Moulding shops with injection moulding machines of 80 to 200 t lose time when an operator opens the guard to fetch each part. Those running three-plate moulds must also remove a separate sprue. They need a two-arm take-out robot for the fixed platen: one arm for the moulding, one for the sprue. It takes the moulding upright from the mould and lays it flat beside the machine.

We are a specialist maker selling through dealers, who install and repair the robot with hand tools and stocked spares. Moulds change weekly, so the moulding's pick-up and set-down points must be recalled from memory; the sprue's place may be set by hand. This is a middle-priced product. Our shop cuts, forms, welds, machines and assembles; suppliers provide castings, profiles, plastics, gears, coatings, electronics and automation components.

The hall is at 5 to 40 °C, with oil mist and dust. After an emergency stop no arm may fall and nothing held may drop. After loss of air or power no arm may fall.

| Subject | Target or limit |
|---|---|
| Yearly volume | 300 |
| Load | moulding 3 kg, sprue 0.5 kg |
| Pick-up depth, both arms | at least 300 mm below platen top |
| Moulding's face from bolt pattern's centre line | up to 650 mm |
| Product arm's travel across the parting line | at least 220 mm |
| Sprue-pulling stroke | at least 100 mm |
| Set-down from machine's centre line | up to 1,200 mm |
| Raised empty tools clear | a gate 200 mm above platen top |
| Time in open mould | at most 3.5 s |
| Length, depth | 2,200, 1,500 mm |
| Height above platen, arms up | 1,900 mm |
| Mass | at most 220 kg |
| Platen threads | six M16, pitch 145 mm, two rows 176 mm apart |
| Supply | 220 V single-phase, 1 kW; air 0.5 MPa |
| Machine signals | Euromap 67 |

**Design reasoning**

## What the mould and the gate ask

The tool must go 300 mm below the platen top and return above a 200 mm gate. With 93 mm from wrist pivot to cup lips, that is about 600 mm of stroke. I take 700 mm, which leaves depth for the moulding.

Lifting at 2 g puts 3 × 3 × 9.81 = 88 N on the cups. The moving group on the traverse is about 68.6 kg with its loads, by estimate. It hangs to one side of its beam, so twist matters as much as bending.

## Choosing the layout

| Choice | Taken | Alternative, and why it loses |
|---|---|---|
| Way out of the machine | straight traverse, 1,400 mm | A swinging arm needs a 1,200 mm radius and sweeps that whole arc beside the machine |
| Vertical arms | single-stage | Telescopic arms save height, but add a second guide and drive; single-stage fits under 1,900 mm |
| Drives | three servo axes; air for runner arm, wrist and grip | All air cannot recall positions; all servo adds axes that the sprue doesn't need |
| Traverse beam | closed steel tube | An I-section of the same outline and 5 mm thickness is about 400 times softer in twist |

A riser and pedestal put the beam's underside 440 mm above the platen. Without the 147 mm riser, the raised cup lips would stand at 118 mm, below the gate. With it they stand at 265 mm.

## Carrying an off-centre load

The beam is 160 × 90 × 5 mm. At the outer end the carriage's centre overhangs the pedestal flange by 677 mm. Bending there is 68.6 × 9.81 × 677³ / (3 × 210,000 × 3.32 × 10⁶) = 0.1 mm. If the whole group hung at the product arm, 705 mm out, the twist would be 474 N m and the lowered cups would sway about 0.5 mm from the beam's twist alone. As a static load that is an upper bound.

Two size 20 rails lie 120 mm apart. The same load puts (474 / 0.12 + 336) × 164 / 270 = 2.6 kN on the nearer front block, small for this size. Rails and rack sit against shoulders on welded pads, milled together after welding so that weld distortion is cut away.

The crosswise beam is a 60 × 120 mm aluminium extrusion, 1,095 mm long, with T-slots, so the runner slide's end stops can be shifted along it, one by a clamp lever and one with a key. On a beam 90 mm shorter, the product slide would have only 130 mm of travel while the runner slide is out, against the 220 mm asked. The product arm is a 60 × 40 mm extrusion.

## Sizing the axes

Servo force is motor torque × ratio × 0.95 / wheel radius; peak is three times that.

| Axis | Drive | Gives | Needs |
|---|---|---|---|
| Traverse | 400 W, 5:1, 24-tooth pinion on module 2 rack | 250 N, peak 750; 1.5 m/s | mould to set-down, 1,018 mm in 1.3 s: 68.6 kg × 2.4 = 165 N |
| Product crosswise | 200 W, 5:1, 20-tooth belt pulley | 190 N, peak 570; 1 m/s | 220 mm in 0.52 s: 20 kg × 3.25 = 65 N |
| Product vertical | 400 W, 10:1, 48-tooth pinion on rack | 250 N, peak 750; 1.5 m/s | hold 108 N; lift at 2 g 324 N |
| Runner vertical | 25 mm cylinder | 412 mm² × 0.5 = 206 N | 5.5 kg: 54 N |
| Runner crosswise | 20 mm cylinder | 314 mm² × 0.5 = 157 N pushing out, which pulls the sprue; 132 N drawing in | sprue pull, to be tested |
| Wrist | 40 mm cylinder, 20 mm lever at both ends | 528 N × 0.020 = 10.56 N m drawing in; 628 × 0.020 = 12.6 N m pushing, which holds the tool upright | moulding 88 × 0.093 = 8.2; with tool about 9.1 N m |

A belt suits the crosswise axis because its motor can stay at the beam's root. On the vertical axis a rack keeps the load path to the brake free of a belt. The brake holds 1.5 × 10 / 0.048 = 312 N against 108 N.

At full speed and force the carriage brings ½ × 68.6 × 1.5² + 750 × 0.025 = 96 J to its end. Each shock absorber takes 130 J, with a rubber buffer behind it.

## Holding the moulding and the sprue

Four 40 mm cups at 60 kPa of vacuum hold 4 × 1,257 × 0.06 = 302 N nominally, against 88 N. With the tool upright and friction of 0.5, that falls to 151 N.

The sprue gripper drives a 15° wedge between two pivoted fingers. With friction of 0.1 on the wedge, the serrated jaws press with about 68 N each, an estimate to be tested. A switch is placed to see a collar on the piston rod when the jaws have stopped on a 6 mm sprue; telling that from an empty grip is to be tested.

## Making 300 a year

This volume favours cut plate, extruded profiles and milling jigs over moulds and casting patterns.

| Pieces | Material | Process and what it asks |
|---|---|---|
| Riser, pedestal | S235 | laser, bend, weld; the holes that join the two are made in jigs after welding |
| Traverse beam, pads, nose | S235 | saw or laser, roll, weld; pads have stock for milling |
| Trays, boxes, end cap | DC01 | laser and bend, control box and end cap also welded; clinch nuts where the sheet is too thin to tap |
| Pinion guard, feed bracket | 5052-H32 | laser and bend |
| Crosswise beam, arms | 6063-T6 | extrude, saw, mill; constant section with screw lands or ports |
| Carriage, slides, brackets, wrist | 6061-T6 | mill, mostly in two set-ups; bores reamed in line |
| Racks, pinions | C45 | saw or turn, then cut teeth |
| Gripper fingers, piston | 42CrMo4 | mill or turn; harden working faces |
| Relay and valve boards | FR4 | etch and place |

Rails, blocks, servos, reducers, cylinders, valves, absorbers, chains and switchgear are bought in standard sizes, so dealers can stock them.

## Stopping safely, and getting leads across

Two safety relays drop two contactors in series. The servos lose power and a dump valve vents the air axes, while grip and vacuum stay live. Pilot check valves hold the wrist and runner arm. The valves for grip and vacuum have two coils each and stay as they were set when the mains fails. If the air fails, a pilot check valve keeps the gripper shut and a non-return valve in the ejector keeps the vacuum; a vent valve there lets the moulding go. A spring-extended pin also catches the runner arm when it is fully up. Switches on the slides and carriage work force-guided relays for "mould area free", without the controller.

The control box hangs behind the pedestal. Its fan moves 60 m³/h; 80 W of loss warms that air by about 4 K. Servo leads, bus, interlock lead and one 8 mm air tube cross the traverse in a 55 mm radius chain. Valves ride in the carriage box, so only one supply tube makes that crossing. Further chains feed the product slide and both arms.

## Building and servicing it

1. Weld and paint riser, pedestal and beam; bolt them together.
2. Fit rails, rack, tray and the bench-tested control box.
3. Fit the carriage with the crosswise beam, then lower its drive in from above.
4. Run on the runner unit, then the product unit.
5. Fit the idler, feed the open belt round and clamp its ends at the slide.
6. Lay chains, leads and tubes; fit covers.

The traverse drive lifts out with its pinion. A lid opens the valve box while the hood and its cables stay in place.

## Check against the brief

| Target | Verdict |
|---|---|
| Volume 300 | not shown: the processes suit it and no part needs a casting pattern, but shop hours per robot have to be worked out |
| Middle price | not costed; parts and hours to be priced before release |
| 3 kg and 0.5 kg | drives meet it while the moulding's centre lies within 40 mm of the cup lips; cup grip to be tested |
| 300 mm deep | met: 342 mm at tool centre and at jaws |
| Face at 650 mm | met: 818 mm |
| 220 mm product travel | met: 130 + 90 = 220 mm with the runner slide out, 340 mm with it in. The cups' lips come in to 818 − 220 = 598 mm and 818 − 340 = 478 mm, so a moulding whose face is at 650 mm can be drawn only 52 mm and 172 mm; the buyer must be asked if that is enough, and if not, the layout of the two slides must change |
| 100 mm sprue stroke | met: 120 mm |
| Set-down at 1,200 mm | met: 1,348 mm |
| 200 mm gate | met: 265 mm with the tool level, which leaves 65 mm for a moulding hanging below; 358 − √(93² + 55²) = 250 mm at the lowest point of the empty tool's flip |
| 3.5 s in mould | about 3.0 s (two vertical moves of 0.9, two crosswise of 0.52, grip 0.2); to be tested |
| Length, depth | met: about 2,000 and 1,422 mm, against 2,200 and 1,500 mm |
| Height | met: 1,727 mm of 1,900 mm, at the product chain's loop with the arm up |
| 220 kg | 197 kg estimated; to be weighed |
| Platen threads | met: six 17.5 mm holes for M16, pitch 145 mm, rows 2 × 88 = 176 mm apart |
| 220 V, 1 kW, 0.5 MPa | not shown for power: servo ratings total 1 kW at the shafts, and losses and the 24 V supply come on top; the cycle's input must be worked out, limited in the controller if it is over, and measured. The air axes' forces are reckoned at 0.5 MPa |
| Euromap 67 | socket and signals provided; to be tested |
| Points recalled from memory | three servo axes with absolute encoders; to be tested |
| 5 to 40 °C, oil mist, dust | guide blocks have wipers, reducers are sealed, the fan's air is filtered; to be tested |
| Emergency stop | missed: the runner arm can sink in mid-stroke until it has a rod clamp, and whether the wrist needs a lock has to be settled; the rest is provided for and to be tested |
| Loss of air or power | missed: brake, lock and check valves hold the arms, but the runner arm can sink in mid-stroke until it has a rod clamp, and whether the wrist needs a lock has to be settled; to be tested |

The first two of these weak spots must be settled, the third cured and the last tested before release:
- The wrist has (12.6 − 9.1) / 88 = 0.040 m of lever in hand. A 3 kg moulding whose centre lies further beyond the cup lips must be lifted at less than 2 g. The buyer has yet to say whether such mouldings occur; if they do at full speed, the wrist needs a larger cylinder.
- The lowered product profile alone bends about 2 mm under 90 N across it, so crosswise moves in the mould must start gently. How gently, within the 3.5 s, has to be worked out; failing that, the profile must be deeper.
- In mid-stroke the runner arm hangs on trapped air, which can leak. Its lift cylinder must get a spring-applied rod clamp that grips when the air is vented; holding force and room for it have to be worked out, since with the arm up only 27 mm of rod is free between the cylinder's nose and the foot's nut. With the tool upright the wrist leans on trapped air too; whether it needs a lock has to be settled as well.
- If the air supply or the mains fails, plain valves would lose vacuum and grip and drop the load. The two-coil valves and the non-return valves keep both, but without air only until leaks let go; the holding time has to be tested.

The model doesn't have the rod clamp yet.

design.py (build123d, millimetres) builds the pieces and their assembly, and ends with product, the parts list, where each made piece names the folder of its shop programs. Part 1 of 5:

FILE: design.py
"""Two-arm traverse take-out robot for an injection moulding machine: three servo axes, an air-driven runner arm and wrist."""

import functools
import itertools
import math
from collections import defaultdict, namedtuple
from contextlib import contextmanager
from types import SimpleNamespace as Size

from build123d import *


# ---------------------------------------------------------------- sizes
# x runs along the traverse beam, -y along the crosswise beam. Heights count from the platen.
# An outline is a row of corners (a, b) or (a, b, radius).

# Riser and pedestal
RISER_BASE = Size(length=380, width=220, t=15, corner=10, holes_x=(-145, 0, 145), holes_y=(-88, 88), hole=17.5)  # six M16 into the platen
RISER = Size(length=330, width=116, height=117, t=6, bend=8)
RISER_TOP = Size(length=384, width=184, t=15, corner=4)
FOOT = Size(length=356, width=172, t=15, corner=4, bolts_x=(-145, 145), bolts_y=(-70, 70))
WEB = Size(t=6, outside=84, height=266)
WEB_BACK = [(-205, WEB.height), (-205, 204, 13), (-162, 132, 4), (-162, 0)]
WEB_FRONT = [(173, 0), (173, 82, 4), (691, 178, 47), (691, WEB.height)]
WEB_WINDOWS = ([(180, 222, 3), (180, 140, 3), (362, 170, 25), (382, 222, 8)], [(420, 222, 3), (420, 181, 3), (523, 199, 10), (523, 222, 10)])
STRAP = Size(t=5, inset=2, width=WEB.outside - 2 * WEB.t)
FLANGE = Size(x=240, length=910, width=160, t=12, corner=4, bolts_x=-10, bolt_pitch=205, bolt_count=5, bolts_y=(-62, 62))
NUT_BAR = Size(length=860, width=20, t=12, plugs_x=(-100, 100), plug=11, dowel_x=-305, dowel=8)  # plug-welded inside the beam
RISER_TOP_Z = RISER_BASE.t + RISER.height
FOOT_Z = RISER_TOP_Z + RISER_TOP.t
WEB_Z = FOOT_Z + FOOT.t
FLANGE_Z = WEB_Z + WEB.height

# Profile rails and their blocks, ISO 12090 sizes 20 and 15
RAIL_PITCH, RAIL_END, RAIL_PLAY = 60, 20, 0.04
GUIDE_20 = Size(rail_w=20, rail_h=17.5, sink=8.5, groove=2, height=30, width=44, length=77.5, steel=50.5, skirt=4.6, holes=(36, 32))
GUIDE_15 = Size(rail_w=15, rail_h=15, sink=5.3, groove=1.5, height=28, width=34, length=61.4, steel=39.4, skirt=4.3, holes=(26, 26))

# Traverse beam
BEAM = Size(x=-315, length=1950, width=160, height=90, wall=5, corner=7.5, drain=(1350, 30, 10))  # drain: x, height, diameter
BEAM_Z = FLANGE_Z + FLANGE.t
BEAM_MID, BEAM_TOP = BEAM_Z + BEAM.height / 2, BEAM_Z + BEAM.height
NOSE_T = 3
END_COVER = Size(length=60, t=2, screws_x=-16, screw_pitch=20, screw_count=4)
PAD = Size(width=25, t=6, stock=10, seat=20, shoulder=4, rise=3)  # rails and rack are pushed against the shoulders
TRAVERSE = Size(middle=672, rail=1840, rails_y=(-60, 60), range=(-1070, 330), overrun=5, run_out=25)  # beyond the range: to the absorber, to the rubber buffer
STOP = Size(length=38, width=PAD.seat, height=52, post=10, foot=15.5, root=4.5, screws=(20, 32), buffer_z=39)
BUFFER = Size(d=20, height=15, thread=6, stud=10)
DAMPER = Size(y=102, z=546, thread=25, length=100, rod=8, stroke=25, cap=22, cap_h=15, seat=55)  # takes 130 J; the carriage brings 96 at full speed and force
DAMPER_LUG = Size(t=20, side=[(80, 495), (98, 495, 3), (121, 530, 10), (121, 563, 6), (84, 563, 6), (84, 528), (80, 522)])
STRIKER = Size(length=60, side=30, y=101, screws_x=(-20, 20), dowel=8)
FLAG = Size(length=80, long=600, width=12, t=6, end=15, zone_y=22, overrun_y=39, overrun=3, outside_x=1130)  # overrun: how far beyond the range
TRAY = Size(x=-300, length=1860, width=135, back=50, lip=30, t=2, z=BEAM_Z - 1, screw_z=38, screw_pitch=300, screw_count=7, window=(345, 90, 72))
AIR_UNIT = Size(x=-258, y=104, head=40, head_h=54, bowl=34, bowl_h=72, drain=19, port=14, neck=(30, 10), bonnet=(30, 12), knob=(27, 26))

# Servos, reducers and gears
SERVO = Size(frame=60, flange=7, pilot=50, pilot_h=3, circle=70, shaft=14, shaft_l=30, gap=0.5, relief=11, encoder=24, brake=40)
SERVO_400, SERVO_200 = Size(body=62, core=40, rotor=31), Size(body=46, core=24, rotor=31)
SERVO_400_HEAVY = Size(body=62, core=40, rotor=37)  # 0.58 kg cm2, a 27th of what the carriage reflects
SERVO_PLUG = Size(width=16, out=12, length=18, apart=20)
REDUCER = Size(d=60, body=47, length=72, pilot=40, pilot_h=3, circle=52, collar=17, collar_h=5, shaft=14, shaft_l=30, carrier=44, carrier_z=(10, 37), sun=12, hub=36, hub_z=(38, 66), room=40, slit=1.5, pinch=(12, 58))
KEY = Size(width=5, length=25, seat=4, top=9.3)  # DIN 6885 for a 14 mm shaft
SHAFT_WASHER = Size(d=20, t=3)
GEAR = Size(module=2, angle=20, backlash=0.12, width=18, hub=30, hub_l=12.5, lead_in=0.5)  # racks and pinions
TRAVERSE_TEETH, LIFT_TEETH = 24, 48
TRAVERSE_RATIO, CROSS_RATIO, LIFT_RATIO = 5, 5, 10
TOOTH_PITCH = math.pi * GEAR.module
RACK = Size(width=20, back=18, holes=10.5, hole_pitch=120)
TRAVERSE_RACK, LIFT_RACK = Size(teeth=240, at_pinion=179, screws=13), Size(teeth=123, at_pinion=116, screws=7)

# Carriage; from here on x counts from the crosswise beam's centre
CARRIAGE_X = 887
CARRIAGE = Size(x0=-30, x1=340, half=86, t=20, tongue=110, corner=6, blocks_x=(25, 295), lug=70, pin=6, pin_out=6)
CARRIAGE_MID = (CARRIAGE.x0 + CARRIAGE.x1) / 2
TRAVERSE_SWITCHES = {"descent": (54, FLAG.zone_y), "overrun": (130, FLAG.overrun_y), "outside": (190, FLAG.zone_y)}
CARRIAGE_Z = BEAM_TOP + PAD.t + GUIDE_20.height
DECK_Z = CARRIAGE_Z + CARRIAGE.t
HALF_TRAVERSE = (TRAVERSE.range[1] - TRAVERSE.range[0]) / 2
STOP_REACH = HALF_TRAVERSE + (CARRIAGE.x1 - CARRIAGE.x0) / 2 + TRAVERSE.run_out + BUFFER.height
DAMPER_REACH = HALF_TRAVERSE + STRIKER.length / 2 + TRAVERSE.overrun
CUP = Size(x=255, y=5, d=70, play=0.04, room=62, floor=8, flange=94, flange_t=6, screws=(74, 34))
BEAM_FOOT = Size(width=60, length=220, height=40, corner=0.5, bolts_y=(-95, 24), dowels_y=(-100, 66), dowel=8)  # the dowels go on into the crosswise beam
VALVE_BOX = Size(x=191, y=144, width=314, depth=392, height=270, t=2, hood=1.5, gap=1.5, lip=22, relief=3, notch=(28, 140, 164), lips_y=((-45, 165), (-165, 165)),
                 floor_screws=[(-85, -165), (0, -165), (-85, -72), (135, -72)], top_screws_x=(-120, 120), side_screws_y=((-25, 150), (-150, 150)), window=(-109, 70, 72), outlet=(66, 138))
SERVICE_LID = Size(length=290, width=386, t=1.5, corner=8, opening=(250, 340))
VALVE_BANK = Size(x=60, y=130, stations=7, pitch=16, length=160, width=60, base=21, valve=(15, 80, 28))
EJECTOR = Size(x=70, y=75, length=90, width=20, height=48, foot=4)
DUMP_VALVE = Size(x=109, y=-37, length=60, width=40, body=36, height=50, coil=22, coil_h=35, coil_y=-9, inlet_y=12)
GAUGE, GAUGES_AT = Size(d=28, height=16, thread=10, pitch=1, stem=14, bores=()), {"Vacuum gauge": (31, 27), "Pressure gauge": (70, 27)}
BULKHEAD, BULKHEADS_AT = Size(d=17, height=12, thread=14, pitch=1.5, stem=12, bores=()), [(x, 78) for x in (30, 60, 90)]  # plugged outlets for the tubes of a larger tool
VALVE_BOARD = Size(x=-92, y=120, length=100, width=100, t=1.6, corner=3, holes_x=(-45, 45), holes_y=(-45, 45), standoff=8)
VALVE_PLUGS = {"bus": (-22, -42, 0), "descent": (2, -42, 0), "vacuum": (22, -42, 0), "valves": (42, 0, 90),  # x, y, turn
               "product up": (-42, -27, 270), "wrist": (-42, -9, 270), "runner up": (-42, 9, 270), "gripper": (-42, 27, 270), "runner back": (-30, 42, 180), "unlocked": (-18, 42, 180),
               "interlock": (4, 42, 180), "dump": (24, 42, 180), "outside": (42, -26, 90), "overrun": (42, 26, 90)}

# Control box behind the pedestal
CONTROL_BOX = Size(x=396, z=328, length=532, height=218, depth=230, t=2, lip=16, gap=0.5, lid=1.5, lid_screw_in=9, lid_screws_x=(-240, -80, 80, 240), entry_y=200, socket=(-24, 125), pendant=(70, 165),
                   mains=(66, 25), earth=(105, 60), lid_earth=(215, 55), frame_earth=(278, 70), button=(170, 40), mounts=[(-246, -85), (-246, 85), (204, 85)])
BOX_SPACER = Size(flats=13, length=40, thread=8, stud=12)  # leaves a key room at the beam's bolts
FAN = Size(x=-165, y=78, side=120, depth=25, holes=105, bore=114, hub=42)  # blows up between the drivers; with 80 W of loss the box stays within 5 K of the hall
AIR_FILTER = Size(t=10, louvre=(96, 5), pitch=8, count=12, outlet=(110, 20), opening=96)
PANEL = Size(length=512, height=156, t=6, corner=3, screws=list(itertools.product((-206, -33, 242), (-72, 72))))
DEVICE_EAR = Size(length=10, t=2.5, strip=6)
DEVICE_PLUG = Size(width=18, height=24, out=40, z=(-50, -18, 20))  # power or bus, encoder or inputs, command
SERVO_DRIVER = Size(x=(-232, -180, -128), z=0, width=40, height=134, depth=130, plugs=True)  # 12 apart, with 40 of air above and below and 90 in front
CONTROLLER = Size(x=(-78,), z=0, width=36, height=134, depth=130, plugs=True)
SUPPLY = Size(x=(-33,), z=0, width=30, height=100, depth=98, plugs=False)
SAFETY_RELAY = Size(x=(2, 30), z=0, width=22.5, height=100, depth=114, plugs=False)
CONTACTOR = Size(x=(70, 118), z=-44, width=44, height=50, depth=58, plugs=False)
LINE_FILTER = Size(x=(164,), z=-44, width=34, height=50, depth=42, plugs=False)
BREAKER = Size(x=(206,), z=-44, width=36, height=50, depth=68, plugs=False)
DEVICES = {"Servo driver": SERVO_DRIVER, "Motion controller": CONTROLLER, "Power supply": SUPPLY, "Safety relay": SAFETY_RELAY, "Circuit breaker": BREAKER, "Contactor": CONTACTOR, "Line filter": LINE_FILTER}
RELAY_BOARD = Size(x=135, z=36, length=150, width=84, t=1.6, corner=3, holes_x=(-70, 0, 70), holes_y=(-37, 37), standoff=8)
RELAY_PLUGS = {"machine in": (-50, -35, 0), "machine out": (-21, -35, 0), "safe": (12, -35, 0), "supply": (24, -35, 0), "interlock": (44, -35, 0),  # x, y, turn
               "controller in": (-47, 35, 180), "controller out": (-16, 35, 180)}
MACHINE_SOCKET = Size(flange=(102, 56, 4), body=(74, 46, 26), insert=(64, 36, 8), screws=(92, 42))  # Euromap 67, 50 pins
PENDANT_SOCKET = Size(d=24, height=16, thread=16, pitch=1.5, stem=12, bores=())
LANE_PITCH = 7.2  # of the leads in the traverse chain and in the glands
MAINS_LEAD = 9
MAINS_GLAND = Size(d=21, height=24, thread=16, pitch=1.5, stem=12, bores=[(0, MAINS_LEAD)])  # bores: place, diameter
TWIN_GLAND = Size(d=30, height=26, thread=25, pitch=1.5, stem=10, bores=[(-LANE_PITCH / 2, 6.5), (LANE_PITCH / 2, 6.5)])
GLANDS_X = SERVO_DRIVER.x + CONTROLLER.x + SUPPLY.x
STOP_BUTTON = Size(d=30, height=22, thread=16, pitch=1.5, stem=28, bores=())
GROMMET_LARGE = Size(hole=42, bore=36, rim=48, lip=3, sheet=VALVE_BOX.hood)

# Crosswise beam
CROSS = Size(width=60, height=120, root=80, length=1095, wall=4, land=8, lands=(16, 50), corner=2, rail=850, rail_y=-505, rails_z=(-40, 40), groove=(54, 3, 1.5), slots_below=(-15, 15))
CROSS_Z = DECK_Z + BEAM_FOOT.height + CROSS.height / 2
CROSS_TOP, CROSS_TIP = CROSS_Z + CROSS.height / 2, CROSS.root - CROSS.length
T_SLOT = Size(mouth=8.4, lip=4, width=16, depth=13, floor=3.5)
SLOT_NUT = Size(length=22, width=15, t=8)
END_PLATE = Size(t=3, screws=[(-26, -28), (-26, 28), (26, -28), (26, 28)])
CAP = Size(y=-938, x0=-31.5, width=94, t=1.5, screws_y=-956, screws_z=(-23, 35), top_screw_x=19)
CAP_SIDE = [(0, -98), (-132, -98, 6), (-144, -84, 6), (-90, CROSS.height / 2 + CAP.t, 6), (0, CROSS.height / 2 + CAP.t)]
CROSS_TRAY = Size(y=-140, length=747, width=62, z=632, back=40, lip=23, t=2, screw_z=31, screw_pitch=220, screw_count=4, slots_y=(-150, -235, -320), slot=(55, 14))
CONDUIT_BRACKET = Size(y=-88, z=736, leg=40, drop=25, t=4, length=44, screws_y=(-14, 14), screw_z=-15, gland=23)
CONDUIT_GLAND = Size(thread=25, stem=10, hex=30, hex_h=6, d=30, height=28, bore=21)
BELT = Size(x=40.5, width=15, back=1.85, pitch=5, teeth=20, od=30.7, drive_y=45, idler_y=-985)  # HTD 5M
PULLEY = Size(flange=36, flange_t=1, width=16, hub=26, groove=3.2, recess=21)
IDLER_WIDTH = PULLEY.width + 2 * PULLEY.flange_t
IDLER_GAP = BELT.x - IDLER_WIDTH / 2 - CROSS.width / 2
MOTOR_MOUNT = Size(depth=45, width=66, height=104, plate=8, channel=56, screws_y=(-22, 22))
IDLER_HUB = Size(bore=10, od=14, play=0.1)  # the inner rings of its two bearings
IDLER_AXLE = Size(head=13, head_h=3, play=0.02, press=0.04)
IDLER_SPACER = (IDLER_AXLE.head, 10.2, IDLER_GAP + CROSS.wall)
TENSIONER = Size(t=12, height=22, ahead=24, behind=51, notch=16, screws_y=(27, 42), draw=4)  # from the axle

# Product slide and arm
SLIDE_T = 15
SLIDE_X = CROSS.width / 2 + GUIDE_15.height
ARM_FACE = SLIDE_X + SLIDE_T + GUIDE_15.height
PRODUCT = Size(y=-705, cross_range=(0, 340), lift_range=(0, 700), cross_blocks_y=(-70, 49), lift_blocks_z=(-55, 110), front=-109, buffer_seat=70, bottom=-91, top=144, buffer_y=38, cover_screws_z=(-10, 94))
PRODUCT_SLIDE = [(PRODUCT.front, PRODUCT.bottom, 0.5), (40, PRODUCT.bottom, 5), (80, -60, 5), (80, -20, 2), (PRODUCT.buffer_seat, -16, 6), (PRODUCT.buffer_seat, 16, 6), (80, 20, 2), (80, 60, 5), (52, 90, 8), (52, PRODUCT.top, 3), (-22, PRODUCT.top, 3), (-22, 126, 6), (PRODUCT.front, 126, 0.5)]
BELT_HOLDER = Size(y=-3, length=70, width=26, height=18, screws_y=(-27, 27), clamp_screws_y=(-16.5, -5.5, 5.5, 16.5), clamp_x=5, plate=4, land=BELT.back - 0.3, grooves=14, groove=(3, 2.2))  # seven teeth of each end
STOP_BAR = Size(width=27, length=127, height=25, screws_y=(14, 50), buffer=(12, 98), switch_y=70)
UP_PIN = Size(x=-38, y=PRODUCT.front + STOP_BAR.switch_y, d=10)  # passes in front of the switch over the last 15 of the rise
CROSS_STOP = Size(t=23, screws_y=(-12, 33))
CROSS_STOP_PLAN = [(-14, -25, 3), (78, -25, 3), (78, 0, 1), (14, 0, 8), (14, 46, 3), (-14, 46, 3)]
LIFT_Z = 845
LIFT_BRACKET = Size(reach=80, width=66, base=20, below=53, above=75, plate=8, heel=60, screws_y=(-20, 20), dowel=6, front_screws_x=(-36, -12), edge_screw_z=50)
PRODUCT_ARM = Size(width=60, depth=40, length=1045, top=895, corner=3, void=(42, 34, 2), ports=(51, 26), port=4.2, rail=1000, rail_z=380, rack_y=-7, window=(50, 44, 26), window_corner=5)
ARM_WALL = (PRODUCT_ARM.width - PRODUCT_ARM.void[0]) / 2
PRODUCT_X = ARM_FACE + PRODUCT_ARM.width / 2
OVER_MOULD = -CARRIAGE_X - PRODUCT_X  # the traverse at which both arms stand over the middle of the riser
LIFT_Y = PRODUCT.y + PRODUCT_ARM.rack_y - LIFT_TEETH * GEAR.module / 2
LIFT_X = SLIDE_X + SLIDE_T + LIFT_BRACKET.reach - LIFT_BRACKET.plate
SHELF_Z = LIFT_Z + LIFT_BRACKET.above
BRACKET_T = 4
GUARD_FACE = [(87, -BRACKET_T), (87, -108, 4), (0, -108, 2), (0, -275, 2), (18, -290, 4), (4, -352, 3), (112, -352, 3), (198, -162, 10), (198, -BRACKET_T)]
GUARD_SHELF = [(87, BRACKET_T), (198, BRACKET_T), (198, 12, 3), (292, 70, 6), (292, 136, 6), (232, 136, 6), (232, 62, 6), (125, 62, 6), (125, 84, 3), (80, 84, 3), (80, 20, 3), (87, 12)]
FEED_BRACKET = Size(x=-96, z=878, side=60, side_h=84, slots=[(140, 112), (140, 84)], slot=(34, 5.5, 45), hole=(176, 122, 6))
FEED_FACE = [(2 * BRACKET_T, 0), (196, 0, 4), (196, -86, 3), (252, -86, 3), (252, 26, 6), (198, 60, 6), (198, 140, 8), (156, 140, 10), (16, FEED_BRACKET.side_h), (2 * BRACKET_T, FEED_BRACKET.side_h)]
RAIL_STOP = Size(length=26, short=24, long=50, under=1, top=32, slit=2, slit_top=29, screw_z=18.5, screws_x=(-6, 6))  # holds 2000 N; the runner arm lands with 600

# Wrist and suction tool
ARM_FOOT_T = 12
ARM_FOOT = [(34, -26, 3), (34, 26, 3), (-72, 26, 3), (-72, -50, 3), (-27, -50, 3), (-21, -26, 8)]
FLIP_CYLINDER = Size(side=52, length=80, holes=38, bore=40, rod=16, stroke=40, out=14, piston=16, cap=10)
FLIP_PORTS = [(-6, 10), (6, 70)]
WRIST = Size(crank=20, link=40, pin=8, pivot=10, play=0.07, side_play=0.1, face=30)  # 10.5 N m; 3 kg on the cups, lifted at 2 g, and the tool ask 9.1
LINK = Size(width=14, end=17)
CLEVIS = Size(width=28, depth=18, gap=LINK.width + 2 * WRIST.side_play, floor=8, pin_z=26, length=34)
PIVOT_DROP = FLIP_CYLINDER.out + CLEVIS.pin_z + WRIST.link + WRIST.crank
YOKE = Size(width=64, gap=48, top=12, rod_hole=18)
YOKE_SIDE = [(26, 0), (-26, 0), (-26, -68, 12), (-32, -85, 12), (-32, -112, 11), (0, -112, 11), (26, -40, 12)]
BUSH = Size(wall=1, length=8, flange=18, flange_t=1, press=0.04)  # the bores are drawn as they are once pressed in
FLIP_STOP = Size(above=40, length=30)  # two screws set the upright tool square to the mould
FLIP_BLOCK = [(-12, -WRIST.face), (29, -WRIST.face), (29, 29, 8), (14, 29, 8), (-12, 6, 10)]
FLIP_WIDTH = YOKE.gap - 2 * BUSH.flange_t - 2 * WRIST.side_play
FLIP_SLOT = Size(width=LINK.width + 6 * WRIST.side_play, floor=-8)
TOOL_PLATE = Size(width=60, length=96, t=10, corner=4, block_screws=[(-14, -4), (-14, 16), (14, -4), (14, 16)])
TOOL_BAR = Size(length=200, width=25, t=8, y=(-35, 35), screws_x=(-20, 20), cups_x=(-70, 70), slot=(44, 10.5))
SUCTION_CUP = Size(d=40, height=45, hex=17, hex_h=14, thread=10, stem=20)
DISTRIBUTOR = Size(length=40, t=12, height=30, y=2, z=-22, screws=(-13, 13))
TUBE_BOW = Size(x=100, y=50, z=-55)  # from the yoke's top: the slack of the tubes to the two rear cups, which swing away as the tool flips
ARM_BOTTOM = PRODUCT_ARM.top - PRODUCT_ARM.length
YOKE_Z = ARM_BOTTOM - ARM_FOOT_T - FLIP_CYLINDER.length
TOOL_REACH = WRIST.face + TOOL_PLATE.t + TOOL_BAR.t + SUCTION_CUP.height  # from the pivot to the cups' lips
PLATEN_Z = PIVOT_DROP + TOOL_REACH - YOKE_Z  # z = 0 is the level where the lowered cups set the moulding down, not the hall's floor

# Runner slide and arm; plans count from the arm's centre
RUNNER_ARM = Size(width=50, depth=20, length=1060, z=570, corner=1.5, void=(12, 15, 1), voids_x=(-10, 10), ports_x=(-20.5, 20.5), port=4.2, rail=1050, window_z=880, window=(44, 10))
RUNNER = Size(x=ARM_FACE + RUNNER_ARM.width / 2, y=-310, cross_range=(-20, 100), lift_range=(-700, 0), cylinder_x=59, stop_z=1502)  # the rail stop, the runner stop and the anchor set the strokes
RUNNER_SLIDE = Size(y=5, length=140, z0=624, z1=768, blocks_y=(-36, 36), guide_screws_z=(-12, 12, 69))
RUNNER_GUIDE = Size(reach=24, blocks_z=(-39, 39), screws_x=(-26, 0))
RUNNER_TOP = Size(t=12, screws_y=(-10, 60), absorber=(-40, -27), front=-55, back=50)
RUNNER_TOP_PLAN = [(-152, RUNNER_TOP.front, 4), (26, RUNNER_TOP.front, 4), (26, -28, 2), (-28, -28, 4.5), (-28, -13, 2), (-36, -13, 4.5), (-36, 72, 4), (-72, 72, 4), (-72, RUNNER_TOP.back, 6), (-152, RUNNER_TOP.back, 4)]
RUNNER_BOTTOM = Size(t=15, screws_y=(-31, 41), absorber=(-38, 55), switch=(-12, 48), back=75)
RUNNER_BOTTOM_PLAN = [(-68, -55, 3), (40, -55, 6), (79, -18, 6), (79, 20, 6), (29, 20, 3), (29, -28, 6), (-29, -28, 6), (-29, 26, 6), (4, 36, 6), (4, RUNNER_BOTTOM.back), (-68, RUNNER_BOTTOM.back, 3)]
RUNNER_FOOT = Size(t=10, front=-12)
GROMMET_FOOT = Size(hole=9, bore=7.6, rim=10.8, lip=1.5, sheet=RUNNER_FOOT.t)
RUNNER_FOOT_PLAN = [(-66, RUNNER_FOOT.front, 2), (73, RUNNER_FOOT.front, 6), (73, 30, 6), (24, 34, 8), (2, 70, 4), (-52, 70, 4), (-66, 20, 4)]
ABSORBER = Size(thread=14, pitch=1.5, length=90, cap=20, cap_h=14)
LIFT_CYLINDER = Size(bore=25, tube=27, cap=30, dead=70, stroke=800, nose=22, nose_l=22, rod=10, rod_pitch=1.25, rod_thread=22, out=50, drawn=21, tail=0)  # ISO 6432
CROSS_CYLINDER = Size(bore=20, tube=22, cap=27, dead=68, stroke=125, nose=22, nose_l=20, rod=8, rod_pitch=1.25, rod_thread=20, out=44, drawn=RUNNER.cross_range[1] + 2.5, tail=20)  # ISO 6432; the absorbers stop the slide 2.5 short of either cap
CYLINDER_CAP, THROTTLE = 26, Size(d=13, out=16, spout=9, spout_l=16, at=9)
TIES_Z = (1005, 1150, 1370)
NOSE_BRACKET = Size(x=27, y=-284, width=40, height=37, t=14, axis=19, screws_x=(-15, 15))
FLOATING_JOINT = Size(d=24, length=26, thread_in=10, stud=12, flats=17, hex_h=6)  # takes up 0.5 of offset and 5 degrees
ANCHOR = Size(x0=-14, x1=40, length=44, base=24, post=24, height=64, tongue=(8, 3), absorber_z=26)
RUNNER_STOP = Size(x0=-12, length=46, height=37, gap=20, screws_y=(-12, 12))
ANCHOR_Y = NOSE_BRACKET.y + CROSS_CYLINDER.out + CROSS_CYLINDER.drawn - FLOATING_JOINT.thread_in + FLOATING_JOINT.length
LEVER = Size(hub=18, hub_h=28, length=65, stud=35, rise=20)
LOCK = Size(x=-14, z=554, d=22, length=40, thread=16, pin=6, out=3, stroke=10, port=16, reed=32)
LOCK_BRACKET = Size(width=32, t=8, below=18, screws_x=(-8, 8))
POST = Size(width=25, depth=35, wall=2, corner=3, height=153, t=4, foot=8, hole_z=26, screws_y=(-30, -52), gland_y=44)
GROMMET_POST = Size(hole=14, bore=11, rim=18, lip=1.5, sheet=POST.wall)
POST_FOOT = [(-15, -62, 3), (15, -62, 3), (15, 22, 3), (-15, 22, 3)]
POST_HEAD = [(-30, -22, 3), (30, -22, 3), (30, 22, 3), (19, 30, 3), (19, 64, 8), (-19, 64, 8), (-19, 30, 3), (-30, 22, 3)]
CHAIN_PLATE = Size(t=4, z=1505, screws_y=5, screws_z=(-30, -100))
CHAIN_PLATE_SIDE = [(-9, 0, 2), (-9, -125, 2), (10, -125, 2), (44, -62, 6), (44, 0, 2)]

# Runner gripper
GRIPPER = Size(x=PRODUCT_X - RUNNER.x, y=43, z=390, width=42, t=30, below=10, top=128, corner=8, slot=8.2, slot_top=24, bore=20, bore_l=50, switch_z=50, rod_hole=14.2, rod_hole_z=8, vent=2,  # on the suction tool's centre line
               seat=(26, 1.2), screws=[(-15, -9), (15, 9)], pivots_x=(-10, 10), pin=4)
GRIPPER_HEAD = Size(height=40, passage=4.2, port_z=13, screws_x=(-7, 7), screw_z=30)
GRIPPER_BAR = Size(x=15, length=98, height=22, t=10, screws_x=(-41, 41), slot=(64, 5.5))
GRIPPER_SLOT_Z = GRIPPER.z + GRIPPER.top + GRIPPER_HEAD.screw_z - RUNNER_ARM.z + RUNNER_FOOT.t
FINGER = Size(t=8, jaw=-7, tip=-38, nose=3.5, nose_at=(-1.5, 16), play=0.05, spring_z=-9, seat=(5.2, 5), grip_z=-32)  # the jaws open to 22 and press with 68 N each
FINGER_SIDE = [(FINGER.jaw, FINGER.tip), (-2, FINGER.tip, 1), (6, -10, 8), (6, 3, 6), (2, 16), (-5, 16), (FINGER.jaw, -2)]
SERRATION = Size(pitch=1.6, depth=0.65, rows=8, columns=4)  # 90 degree grooves both ways leave points that bite into the sprue
PISTON = Size(d=19.9, head=10, rod=14, tip=1, cone=15, groove=(16.5, 2.7), stroke=15, overtravel=4.5, lead_in=0.5, neck=8, necks_z=((29, 47), (51, 62)), switch_gap=0.7)
PISTON_SPRING, JAW_SPRING = Size(od=18.6, wire=1.3, fitted=GRIPPER.bore_l - PISTON.head - PISTON.stroke, free=60, coils=6), Size(od=5, wire=0.5, fitted=16, free=25, coils=12)
PISTON_SEAL, HEAD_SEAL = (16.5, 2), (23, 1.5)
SPRUE = Size(d=6, ahead=18, behind=88, knob=16)

CHAIN = Size(wall=2.5, sleeve=1, play=0.1, tongue=24, tongue_t=2.5, ear=14, flange_t=3)
TRAVERSE_CHAIN = Size(x=130, y=163, width=72, height=32.8, pitch=40, radius=55, run=1112, rest=570, leg=562, tail=180, end=30, lap=0)
CROSS_CHAIN = Size(x=-62, y=-190, width=49, height=30, pitch=30, radius=125, run=612, rest=440, leg=180, tail=0, end=5, lap=0, screws=[(-15, 26), (15, 26)])
PRODUCT_CHAIN = Size(x=PRODUCT_X + 9, width=32, height=20, pitch=20, radius=90, run=353, rest=351, leg=350, tail=360, end=26, lap=4, screws=[(0, -20), (0, 20)])
RUNNER_CHAIN = Size(y=RUNNER.y + 27, width=28, height=18, pitch=20, radius=60, run=605, rest=250, leg=365, tail=20, end=22, lap=0, screws=[(0, -22), (0, 22)])
CONDUIT_ARCH = [("carriage", (-78, 14, 928), (-2, 8, 10)), ("carriage", (-105, 120, 1145), (0, 0, 1)), ("runner slide", (-76, -18, 1276), (2, -10, 0))]  # place and heading
CHAIN_GROW = CHAIN.play + CHAIN.sleeve
TRAVERSE_CHAIN_Z = TRAY.z + TRAY.t + TRAVERSE_CHAIN.height / 2 + CHAIN_GROW
CROSS_CHAIN_Z = CROSS_TRAY.z + CROSS_TRAY.t + CROSS_CHAIN.height / 2 + CHAIN_GROW
POST_X = ARM_FACE + RUNNER_CHAIN.height / 2 + CHAIN_GROW - 2 * RUNNER_CHAIN.radius

# Screws: ISO 4762 cap and ISO 7380 button heads (diameter, height, key).
# Button screws hold the plastic cases, which adhesive would crack: they are bought with a nylon locking patch, DIN 267-28. The others get a drop of thread lock.
COARSE = {3: 0.5, 4: 0.7, 5: 0.8, 6: 1, 8: 1.25, 10: 1.5, 16: 2}
FINE = 1.5  # pitch of cylinder noses and glands
CLEARANCE = {3: 3.4, 4: 4.5, 5: 5.5, 6: 6.6, 8: 9, 10: 11, 16: 17.5}
COUNTERBORE = {4: 8, 5: 10, 6: 11, 8: 15}
HEADS = {"Cap": {4: (7, 4, 3), 5: (8.5, 5, 4), 6: (10, 6, 5), 8: (13, 8, 6), 10: (16, 10, 8), 16: (24, 16, 14)},
         "Button": {3: (5.7, 1.65, 2), 4: (7.6, 2.2, 2.5), 5: (9.5, 2.75, 3)}}
STANDARD = {"Cap": "ISO4762", "Button": "ISO7380"}
NUTS = {(4, 0.7): (7, 2.2), (8, 1): (13, 4), (8, 1.25): (13, 4), (10, 1): (16, 5), (10, 1.25): (16, 5), (14, 1.5): (21, 7), (16, 1.5): (24, 8)}  # ISO 4035: across flats, height
LOCK_NUTS = {22: (27, 5), 25: (30, 5), 30: (36, 6)}  # of cylinder noses, glands and the regulator
EARTH_NUT, EARTH_WASHER = (8, 4.7), (10, 5.3, 1)  # ISO 4032 M5; DIN 6798 A, whose teeth cut through the paint
CLINCH = {3: Size(d=6.3, height=1.5, hole=4.2, shank=0.9), 4: Size(d=7.9, height=2, hole=5.4, shank=0.9)}
EDGE_STRIP = Size(wall=0.8, lip=3)
WASHERS = {6: (12, 6.4, 1.6), 16: (30, 17, 3)}  # ISO 7089
SWITCH = Size(thread=8, pitch=1, length=60, short=22, gap=1.5)  # flush, 2.5 range: the beam behind a flag is three ranges away
LEAD_IN, DRILL_POINT = 0.5, 140
EDGE_BREAK = 0.3  # dressed by hand on laser-cut and sawn pieces that are too large to tumble
SEAL_LEAD_IN = Size(width=0.6, angle=30)  # at the mouth of a cylinder, wider than the piston's ring
PRESS, SLIP = {4: 0.02, 6: 0.02, 8: 0.03, 10: 0.03}, 0.05  # the hole of an m6 dowel is this much under size, or over

X, Y, Z = Vector(1, 0, 0), Vector(0, 1, 0), Vector(0, 0, 1)
ON_BASE = (Align.CENTER, Align.CENTER, Align.MIN)
CUT = Mode.SUBTRACT


# ---------------------------------------------------------------- sketches and features
def spaced(pitch, count, middle=0):
    return [middle + pitch * (k - (count - 1) / 2) for k in range(count)]


def four(length, width):
    return [(a, b) for a in spaced(length, 2) for b in spaced(width, 2)]


def bolt_circle(d, start=45):
    return [(d / 2 * math.cos(math.radians(start + 90 * k)), d / 2 * math.sin(math.radians(start + 90 * k))) for k in range(4)]


def facing(origin, z, x=None):
    """The place at origin whose own Z (and X) point the given ways."""
    return Plane(origin=origin, x_dir=x or (Y if abs(z.X) > 0.5 else X), z_dir=z).location


def outline(corners):
    """A polygon with the corners' radii."""
    with BuildSketch(mode=Mode.PRIVATE) as sketch:
        Polygon(*[c[:2] for c in corners], align=None)
        for a, b, radius in (c for c in corners if len(c) == 3):
            fillet(sketch.vertices().sort_by_distance((a, b, 0))[0], radius)
    return sketch.sketch


def beside(line, by):
    """An open row of corners moved to its left; the radii keep their centres."""
    points = [Vector(*c[:2]) for c in line]
    ways = [(b - a).normalized() for a, b in zip(points, points[1:])]
    moved = []
    for corner, point, before, after in zip(line, points, ways[:1] + ways, ways + ways[-1:]):
        spot = point + Z.cross(before + after) * (by / (1 + before.dot(after)))
        moved.append((spot.X, spot.Y, *[radius - math.copysign(by, before.cross(after).Z) for radius in corner[2:]]))
    return moved


def folded(line, t):
    """The section of a bent sheet, which lies to the left of the line."""
    return outline(list(line) + beside(line, t)[::-1])


def block(xs, ys, zs, mode=Mode.ADD):
    with Locations((sum(xs) / 2, sum(ys) / 2, sum(zs) / 2)):
        Box(abs(xs[1] - xs[0]), abs(ys[1] - ys[0]), abs(zs[1] - zs[0]), mode=mode)


def disc(d, z0, z1, mode=Mode.ADD, place=Location()):
    with Locations(place * Pos(0, 0, min(z0, z1))):
        Cylinder(d / 2, abs(z1 - z0), align=ON_BASE, mode=mode)


def hexagon(flats, z0, z1, mode=Mode.ADD):
    with BuildSketch(Plane.XY.offset(z0), mode=Mode.PRIVATE) as sketch:
        RegularPolygon(flats / 2, 6, major_radius=False)
    extrude(sketch.sketch, z1 - z0, dir=Z, mode=mode)


def turned(profile):
    """A solid of revolution about Z from a row of (radius, z)."""
    revolve(Plane.XZ * outline(profile), Axis.Z)


def across(size):
    return -size / 2, size / 2


def break_edges(sheet, t):
    """Chamfers the outline and the openings on both sides of a sheet; its cut faces are those no wider than it is thick."""
    rims = [edge for face in sheet.faces() if 2 * face.area < t * sum(e.length for e in face.edges()) for edge in face.edges()]
    chamfer([edge for edge in rims if rims.count(edge) == 1], EDGE_BREAK)


# A hole enters at `at` and runs along `way`. pitch: tapped. reamed: H7, with a lead-in. sink: a counterbore (d, depth).
Bore = namedtuple("Bore", "at way d depth through pitch reamed sink", defaults=(True, 0, False, None))
HOLES = defaultdict(list)  # each piece's hole table, filled by the layout


def drilled_depth(bore):
    """A blind thread is drilled three pitches deeper than it is tapped."""
    return bore.depth if bore.through else bore.depth + math.ceil(3 * bore.pitch)


@functools.cache
def hole_shape(bore):
    core, deep = (bore.d - bore.pitch) / 2, drilled_depth(bore)
    mouth, ease = bore.d / 2 + LEAD_IN * bore.reamed, SEAL_LEAD_IN.width * bore.reamed
    wall = [(bore.sink[0] / 2, 0), (bore.sink[0] / 2, bore.sink[1]), (bore.d / 2 + ease, bore.sink[1]),
            (bore.d / 2, bore.sink[1] + ease / math.tan(math.radians(SEAL_LEAD_IN.angle)))] if bore.sink else [(mouth, 0), (bore.d / 2, mouth - bore.d / 2)]
    wall += [(bore.d / 2, bore.depth)]
    wall += [(0, deep)] if bore.through else [(core, bore.depth), (core, deep), (0, deep + core / math.tan(math.radians(DRILL_POINT / 2)))]
    with BuildPart(mode=Mode.PRIVATE) as shape:
        turned(list(dict.fromkeys([(0, 0)] + wall)))
    return shape.part


def drill(piece):
    """Cuts the holes of the piece's table, one pattern for each size."""
    patterns = defaultdict(list)
    for bore in HOLES[piece]:
        patterns[bore._replace(at=None, way=None)].append(facing(bore.at, Vector(bore.way)))
    for size, places in patterns.items():
        shape = hole_shape(size)
        with Locations(*places):
            add(shape, mode=CUT)


# ---------------------------------------------------------------- riser, pedestal and traverse beam
def flat_plate(piece, size, dressed=True):
    with BuildPart() as plate:
        with BuildSketch():
            RectangleRounded(size.length, size.width, size.corner)
        extrude(amount=size.t)
        if dressed:
            break_edges(plate, size.t)
        drill(piece)
    return plate.part


def cut_plate(piece, corners, t, plane=Plane.XY):
    with BuildPart() as plate:
        with BuildSketch(plane):
            add(outline(corners))
        extrude(amount=t)
        drill(piece)
    return plate.part


def flat_bar(piece, length, width, t):
    with BuildPart() as bar:
        Box(length, width, t, align=ON_BASE)
        drill(piece)
    return bar.part


def make_riser_base():
    with BuildPart() as base:
        add(flat_plate("Riser base", RISER_BASE, dressed=False))
        break_edges(base, RISER_BASE.t)  # its open bolt holes too
    return base.part


def make_riser_shell():
    (x0, x1), (y0, y1) = across(RISER.length), across(RISER.width)
    with BuildPart() as shell:
        with BuildSketch():
            add(folded([(x0, y1 - RISER.t), (x0, y0, RISER.bend + RISER.t), (x1, y0)], RISER.t))
        extrude(amount=RISER.height)
        break_edges(shell, RISER.t)
    return shell.part


def make_riser_top():
    return flat_plate("Riser top", RISER_TOP)


def make_pedestal_foot():
    return flat_plate("Pedestal foot", FOOT)


def make_pedestal_web(piece="Pedestal web"):
    with BuildPart() as web:
        with BuildSketch(Plane.XZ):
            add(outline(WEB_BACK + WEB_FRONT))
            for window in WEB_WINDOWS:
                add(outline(window), mode=CUT)
        extrude(amount=WEB.t)
        break_edges(web, WEB.t)
        drill(piece)
    return web.part


def make_pedestal_rear_web():
    return make_pedestal_web("Pedestal rear web")


def strap(edge):
    with BuildPart() as band:
        with BuildSketch(Plane.XZ):
            add(folded(beside(edge, STRAP.inset), STRAP.t))
        extrude(amount=STRAP.width / 2, both=True)
    return band.part


def make_pedestal_short_strap():
    return strap(WEB_BACK)


def make_pedestal_long_strap():
    return strap(WEB_FRONT)


def make_pedestal_flange():
    return flat_plate("Pedestal flange", FLANGE)


def make_traverse_beam():
    with BuildPart() as beam:
        with BuildSketch(Plane.YZ):
            RectangleRounded(BEAM.width, BEAM.height, BEAM.corner)
            RectangleRounded(BEAM.width - 2 * BEAM.wall, BEAM.height - 2 * BEAM.wall, BEAM.corner - BEAM.wall, mode=CUT)
        extrude(amount=BEAM.length)
        chamfer(beam.faces().filter_by(Axis.X).edges(), EDGE_BREAK)
        drill("Traverse beam")
    return beam.part


def make_nose_band():
    with BuildPart() as band:
        with BuildSketch(Plane.XZ):
            Circle(BEAM.height / 2)
            Circle(BEAM.height / 2 - NOSE_T, mode=CUT)
            Rectangle(BEAM.height, BEAM.height, align=(Align.MIN, Align.CENTER), mode=CUT)
        extrude(amount=BEAM.width / 2 - NOSE_T, both=True)
    return band.part


def make_nose_cheek():
    with BuildPart() as cheek:
        with BuildSketch(Plane.XZ):
            Circle(BEAM.height / 2)
            Rectangle(BEAM.height, BEAM.height, align=(Align.MIN, Align.CENTER), mode=CUT)
        extrude(amount=NOSE_T / 2, both=True)
    return cheek.part


def make_nut_bar():
    return flat_bar("Nut bar", NUT_BAR.length, NUT_BAR.width, NUT_BAR.t)


def pad(piece, length):
    """About the middle of its seat, the shoulder toward -Y."""
    edge = -PAD.seat / 2 - PAD.shoulder
    with BuildPart() as bar:
        block(across(length), (edge, edge + PAD.width), (0, PAD.t))
        block(across(length), (edge, -PAD.seat / 2), (PAD.t, PAD.t + PAD.rise))
        drill(piece)
    return bar.part


def make_rail_pad():
    return pad("Rail pad", TRAVERSE.rail)


def make_rack_pad():
    return pad("Rack pad", 2 * (STOP_REACH + STOP.length))


def make_absorber_lug():
    return cut_plate("Absorber lug", DAMPER_LUG.side, DAMPER_LUG.t, Plane.YZ)


def make_beam_end_cover():
    t, side = END_COVER.t, BEAM.width / 2 + END_COVER.t
    with BuildPart() as cover:
        with BuildSketch():
            add(folded([(-END_COVER.length, -side), (2 * t, -side, 2 * t), (2 * t, side, 2 * t), (-END_COVER.length, side)], t))
        extrude(amount=BEAM.height / 2, both=True)
        drill("Beam end cover")
    return cover.part


def make_end_stop():
    with BuildPart() as stop:
        with BuildSketch(Plane.XZ):
            add(outline([(0, 0), (STOP.length, 0), (STOP.length, STOP.foot), (STOP.post, STOP.foot, STOP.root), (STOP.post, STOP.height, STOP.root), (0, STOP.height)]))
        extrude(amount=STOP.width / 2, both=True)
        drill("End stop")
    return stop.part


def make_switch_flag():
    return flat_bar("Switch flag", FLAG.length, FLAG.width, FLAG.t)


def make_outside_flag():
    return flat_bar("Outside flag", FLAG.long, FLAG.width, FLAG.t)


def tray_section(size):
    return folded([(0, size.back), (0, 0, 2 * size.t), (size.width, 0, 2 * size.t), (size.width, size.lip)], size.t)


def make_traverse_tray():
    with BuildPart() as tray:
        with BuildSketch(Plane.YZ):
            add(tray_section(TRAY))
        extrude(amount=TRAY.length)
        with BuildSketch(), Locations((TRAY.window[0], TRAVERSE_CHAIN.y - BEAM.width / 2)):
            RectangleRounded(*TRAY.window[1:], 4 * TRAY.t)
        extrude(amount=TRAY.t, mode=CUT)
        break_edges(tray, TRAY.t)
        drill("Traverse tray")
    return tray.part


# ---------------------------------------------------------------- racks and pinions
def rack(piece, teeth):
    """Along X from the middle of a gap, the pitch line on the axis, the teeth toward +Y."""
    m, slope = GEAR.module, math.tan(math.radians(GEAR.angle))
    root, tip = TOOTH_PITCH / 4 + 1.25 * m * slope, TOOTH_PITCH / 4 - m * slope
    tooth = [(-root, -1.25 * m), (-tip, m), (tip, m), (root, -1.25 * m)]
    length = teeth * TOOTH_PITCH
    with BuildPart() as bar:
        with BuildSketch():
            Polygon((length, -1.25 * m), (length, -RACK.back), (0, -RACK.back), (0, -1.25 * m),
                    *[((k + 0.5) * TOOTH_PITCH + a, b) for k in range(teeth) for a, b in tooth], align=None)
        extrude(amount=RACK.width)
        drill(piece)
    return bar.part


def make_traverse_rack():
    return rack("Traverse rack", TRAVERSE_RACK.teeth)


def make_lift_rack():
    return rack("Lift rack", LIFT_RACK.teeth)


def tooth_gap(teeth):
    """The gap between two involute flanks, about +X."""
    pitch, pressure = GEAR.module * teeth / 2, math.radians(GEAR.angle)
    base, root, beyond = pitch * math.cos(pressure), pitch - 1.25 * GEAR.module, pitch + 1.25 * GEAR.module

    def flank(radius, side):
        roll = math.acos(min(base / radius, 1))
        turn = (TOOTH_PITCH / 2 + GEAR.backlash) / (2 * pitch) + math.tan(roll) - roll - math.tan(pressure) + pressure
        return radius * math.cos(turn), side * radius * math.sin(turn)

    start = max(base, root)
    with BuildSketch(mode=Mode.PRIVATE) as gap:
        with BuildLine():
            for side in (-1, 1):
                Spline(*[flank(start + (beyond - start) * k / 6, side) for k in range(7)])
                if start > root:
                    Line(flank(root, side), flank(start, side))
            for radius in (root, beyond):
                Line(flank(radius, -1), flank(radius, 1))
        make_face()
    return gap.sketch


def pinion_blank(teeth):
    bore, hub, tip, c, length = REDUCER.shaft / 2, GEAR.hub / 2, GEAR.module * (teeth + 2) / 2, GEAR.lead_in, GEAR.hub_l + GEAR.width
    return [(bore, -c), (bore + c, 0), (hub - c, 0), (hub, -c), (hub, -GEAR.hub_l), (tip - c, -GEAR.hub_l), (tip, -GEAR.hub_l - c),
            (tip, c - length), (tip - c, -length), (bore + c, -length), (bore, c - length)]


def pinion(teeth):
    gap = tooth_gap(teeth)
    with BuildPart() as gear:
        turned(pinion_blank(teeth))
        with BuildSketch(Plane.XY.offset(-GEAR.hub_l)), PolarLocations(0, teeth, 180 / teeth):
            add(gap)
        extrude(amount=-GEAR.width, mode=CUT)
        block((0, KEY.top), across(KEY.width), (0, -GEAR.hub_l - GEAR.width), CUT)
    return gear.part


def make_traverse_pinion():
    return pinion(TRAVERSE_TEETH)


def make_lift_pinion():
    return pinion(LIFT_TEETH)


def make_shaft_end_plate():
    with BuildPart() as washer:
        disc(SHAFT_WASHER.d, 0, SHAFT_WASHER.t)
        drill("Shaft end plate")
    return washer.part


# ---------------------------------------------------------------- control box
def make_control_box():
    """Back, floor and lower lip; they are welded in between the hood's end walls."""
    box = CONTROL_BOX
    t, r, (z0, z1) = box.t, 2 * box.t, across(box.height)
    with BuildPart() as case:
        with BuildSketch(Plane.YZ):
            add(folded([(0, z1 - t), (0, z0, r), (box.depth, z0, r), (box.depth, z0 + box.lip)], t))
        extrude(amount=box.length / 2 - t, both=True)
        fillet(case.edges().filter_by(Axis.Y).group_by(Axis.Z)[-1], t)
        with BuildSketch(Plane.XY.offset(z0)):
            with Locations(box.socket):
                RectangleRounded(MACHINE_SOCKET.insert[0] + 2 * t, MACHINE_SOCKET.insert[1] + 2 * t, t)
            with Locations((FAN.x, FAN.y)):
                Circle(FAN.bore / 2)
        extrude(amount=t, mode=CUT)
        break_edges(case, t)
        drill("Control box")
    return case.part


def make_control_box_hood():
    box = CONTROL_BOX
    t, r, (x0, x1), (z0, z1) = box.t, 2 * box.t, across(box.length), across(box.height)
    short = r + box.gap
    with BuildPart() as hood:
        with BuildSketch(Plane.XZ):  # roof and end walls
            add(folded([(x1, z0), (x1, z1, r), (x0, z1, r), (x0, z0)], t))
        extrude(amount=-box.depth)
        block((x0, x1), (box.depth - short, box.depth), (z1 - short, z1), CUT)
        with BuildSketch(Plane.YZ):  # upper lip
            add(folded([(box.depth, z1 - box.lip), (box.depth, z1, r), (box.depth - short, z1)], t))
        extrude(amount=x1 - short, both=True)
        break_edges(hood, t)
        drill("Control box hood")
    return hood.part


def make_control_box_lid():
    with BuildPart() as lid:
        with BuildSketch(Plane.XZ):
            RectangleRounded(CONTROL_BOX.length, CONTROL_BOX.height, 2 * CONTROL_BOX.t)
            with Locations(AIR_FILTER.outlet):
                RectangleRounded(AIR_FILTER.opening, AIR_FILTER.opening, 12, mode=CUT)
        extrude(amount=-CONTROL_BOX.lid)
        break_edges(lid, CONTROL_BOX.lid)
        drill("Control box lid")
    return lid.part


def make_mounting_panel():
    with BuildPart() as panel:
        with BuildSketch(Plane.XZ):
            RectangleRounded(PANEL.length, PANEL.height, PANEL.corner)
        extrude(amount=-PANEL.t)
        drill("Mounting panel")
    return panel.part


def make_relay_board():
    return flat_plate("Relay board", RELAY_BOARD, dressed=False)


# ---------------------------------------------------------------- carriage and valve box
def make_carriage_plate():
    c, r, edge = CARRIAGE, CARRIAGE.corner, BEAM_FOOT.width / 2 + 2
    front = [(c.x0, -c.tongue, r), (edge, -c.tongue, r), (edge, -c.half, 2 * r), (c.x1, -c.half, r)]
    back, (near, far) = [(a, -b, radius) for a, b, radius in front[::-1]], (CARRIAGE_MID + x for x in across(c.lug))
    lug = [(far, c.half, 2 * r), (far, c.tongue, r), (near, c.tongue, r), (near, c.half, 2 * r)]  # carries the striker
    return cut_plate("Carriage plate", front + back[:1] + lug + back[1:], c.t)


def make_striker():
    return flat_bar("Striker", STRIKER.length, STRIKER.side, STRIKER.side)


def cup_profile():
    pilot, body, flange, room, top, c = REDUCER.pilot / 2, (CUP.d - CUP.play) / 2, CUP.flange / 2, CUP.room / 2, CARRIAGE.t + CUP.flange_t, LEAD_IN
    return [(pilot, 0), (body - c, 0), (body, c), (body, CARRIAGE.t), (flange, CARRIAGE.t), (flange, top - c), (flange - c, top),
            (room + c, top), (room, top - c), (room, CUP.floor), (pilot + c, CUP.floor), (pilot, CUP.floor - c)]


def make_reducer_cup():
    with BuildPart() as cup:
        turned(cup_profile())
        drill("Reducer cup")
    return cup.part


def make_beam_foot():
    with BuildPart() as foot:
        with BuildSketch():
            RectangleRounded(BEAM_FOOT.width, BEAM_FOOT.length, BEAM_FOOT.corner)
        extrude(amount=BEAM_FOOT.height)
        drill("Beam foot")
    return foot.part


def make_valve_box():
    box = VALVE_BOX
    t, r, top, (y0, y1) = box.t, 2 * box.t, box.height - box.hood, across(box.depth)
    inside = box.width / 2 - box.hood
    with BuildPart() as case:
        with BuildSketch(Plane.YZ):  # floor, front, back and their lips
            add(folded([(y0 + box.lip, top), (y0, top, r), (y0, 0, r), (y1, 0, r), (y1, top, r), (y1 - box.lip, top)], t))
        extrude(amount=inside - box.gap, both=True)
        for side, (start, end) in zip((-1, 1), box.lips_y):  # the floor's side lips, with bend reliefs
            block((side * (inside - r - t), side * inside), (start - box.relief, end + box.relief), (0, t), CUT)
            with BuildSketch(Plane.XZ.offset(-end)):
                add(folded([(side * (inside - box.lip), 0), (side * inside, 0, r), (side * inside, box.lip)][::side], t))
            extrude(amount=end - start)
        block((-box.width / 2, box.notch[0] - box.width / 2), (y0, y0 + box.lip), (0, box.notch[2]), CUT)  # the belt's way
        with BuildSketch():
            with Locations((CUP.x - box.x, CUP.y - box.y)):
                Circle(CUP.flange / 2 + 1)
            with Locations((box.window[0], TRAVERSE_CHAIN.y - box.y)):
                RectangleRounded(*box.window[1:], 4 * t)
        extrude(amount=t, mode=CUT)
        break_edges(case, t)
        drill("Valve box")
    return case.part


def make_valve_box_hood():
    box = VALVE_BOX
    (x0, x1), r = across(box.width), 2 * box.hood
    with BuildPart() as hood:
        with BuildSketch(Plane.XZ):
            add(folded([(x1, box.gap), (x1, box.height, r), (x0, box.height, r), (x0, box.gap)], box.hood))
        extrude(amount=box.depth / 2, both=True)
        block((x0, x0 + box.hood), (-box.depth / 2, box.notch[1] - box.depth / 2), (0, box.notch[2]), CUT)
        with BuildSketch(Plane.XY.offset(box.height)):
            RectangleRounded(*SERVICE_LID.opening, SERVICE_LID.corner)
        extrude(amount=-box.hood, mode=CUT)
        break_edges(hood, box.hood)
        drill("Valve box hood")
    return hood.part


def make_valve_box_lid():
    """Opens the box while the hood, with the cables through it, stays on."""
    return flat_plate("Valve box lid", SERVICE_LID)


def make_valve_board():
    return flat_plate("Valve board", VALVE_BOARD, dressed=False)


# ---------------------------------------------------------------- crosswise beam
def cross_section():
    """One T-slot on top and two below; the side walls thicken into lands for the screws."""
    (x0, x1), (z0, z1), slot = across(CROSS.width), across(CROSS.height), T_SLOT
    thin, thick, (near, far) = x1 - CROSS.wall, x1 - CROSS.land, CROSS.lands
    roof, boss, ramp = z1 - slot.depth - slot.floor, slot.width / 2 + slot.floor, CROSS.land - CROSS.wall
    half = [(thick, -roof, 2), (thick, -near, 2), (thin, ramp - near, 2), (thin, near - ramp, 2), (thick, near, 2), (thick, far + ramp, 2), (boss, far + ramp, 2), (boss, roof, 2)]
    tee = [(slot.mouth / 2, 1), (slot.mouth / 2, -slot.lip), (slot.width / 2, -slot.lip), (slot.width / 2, -slot.depth, 1)]
    with BuildSketch(mode=Mode.PRIVATE) as section:
        RectangleRounded(CROSS.width, CROSS.height, CROSS.corner)
        add(outline(half + [(-a, *rest) for a, *rest in half[::-1]]), mode=CUT)
        groove = outline(tee + [(-a, *rest) for a, *rest in tee[::-1]])
        with Locations(Pos(0, z1), *[Pos(x, z0) * Rot(0, 0, 180) for x in CROSS.slots_below]):
            add(groove, mode=CUT)
        with Locations((x0, CROSS.groove[0])):
            Rectangle(2 * CROSS.groove[2], CROSS.groove[1], mode=CUT)
    return section.sketch

def make_crosswise_beam():
    with BuildPart() as beam:
        with BuildSketch(Plane.XZ):
            add(cross_section())
        extrude(amount=CROSS.length)
        chamfer([edge for end in beam.faces().filter_by(Axis.Y) for edge in end.outer_wire().edges()], EDGE_BREAK)
        with BuildSketch(Plane.YZ.offset(CROSS.width / 2)):
            with Locations((BELT.idler_y - CROSS.root + sum(TENSIONER.screws_y) / 2, 0)):
                SlotCenterToCenter(TENSIONER.screws_y[1] - TENSIONER.screws_y[0] + 2 * TENSIONER.draw, CLEARANCE[6])
            with Locations((-CROSS.length, 0)):  # the idler's axle slides in from the tip
                SlotCenterToCenter(2 * (BELT.idler_y + TENSIONER.draw - CROSS_TIP), TENSIONER.notch)
        extrude(amount=-CROSS.wall, mode=CUT)
        drill("Crosswise beam")
    return beam.part


def make_beam_end_plate():
    with BuildPart() as plate:
        with BuildSketch(Plane.XZ):
            RectangleRounded(CROSS.width - 1, CROSS.height - 1, CROSS.corner)
        extrude(amount=END_PLATE.t)
        drill("Beam end plate")
    return plate.part


def make_crosswise_motor_mount():
    m = MOTOR_MOUNT
    half = [(m.depth, m.height / 2), (0, m.height / 2), (0, m.channel / 2), (m.depth - m.plate, m.channel / 2)]
    with BuildPart() as mount:
        with BuildSketch(Plane.XZ):
            add(outline(half + [(a, -b, *r) for a, b, *r in half[::-1]]))
        extrude(amount=m.width / 2, both=True)
        drill("Crosswise motor mount")
    return mount.part


def idler_axle_profile():
    a, c, top = IDLER_AXLE, LEAD_IN, TENSIONER.t + IDLER_SPACER[2] + IDLER_WIDTH
    seat = (IDLER_HUB.bore - a.play) / 2
    return [(0, 0), (seat - c, 0), (seat, c), (seat, top), (a.head / 2, top), (a.head / 2, top + a.head_h - c), (a.head / 2 - c, top + a.head_h), (0, top + a.head_h)]


def make_idler_axle():
    with BuildPart() as axle:
        turned(idler_axle_profile())
    return axle.part


def make_idler_spacer():
    return ring(*IDLER_SPACER)


def make_tension_block():
    with BuildPart() as nut:
        block((-TENSIONER.t, 0), (-TENSIONER.ahead, TENSIONER.behind), across(TENSIONER.height))
        drill("Tension block")
    return nut.part


def make_crosswise_stop():
    return cut_plate("Crosswise stop", CROSS_STOP_PLAN, CROSS_STOP.t)


def make_cap_cheek():
    return cut_plate("Cap cheek", CAP_SIDE, CAP.t, Plane.YZ)
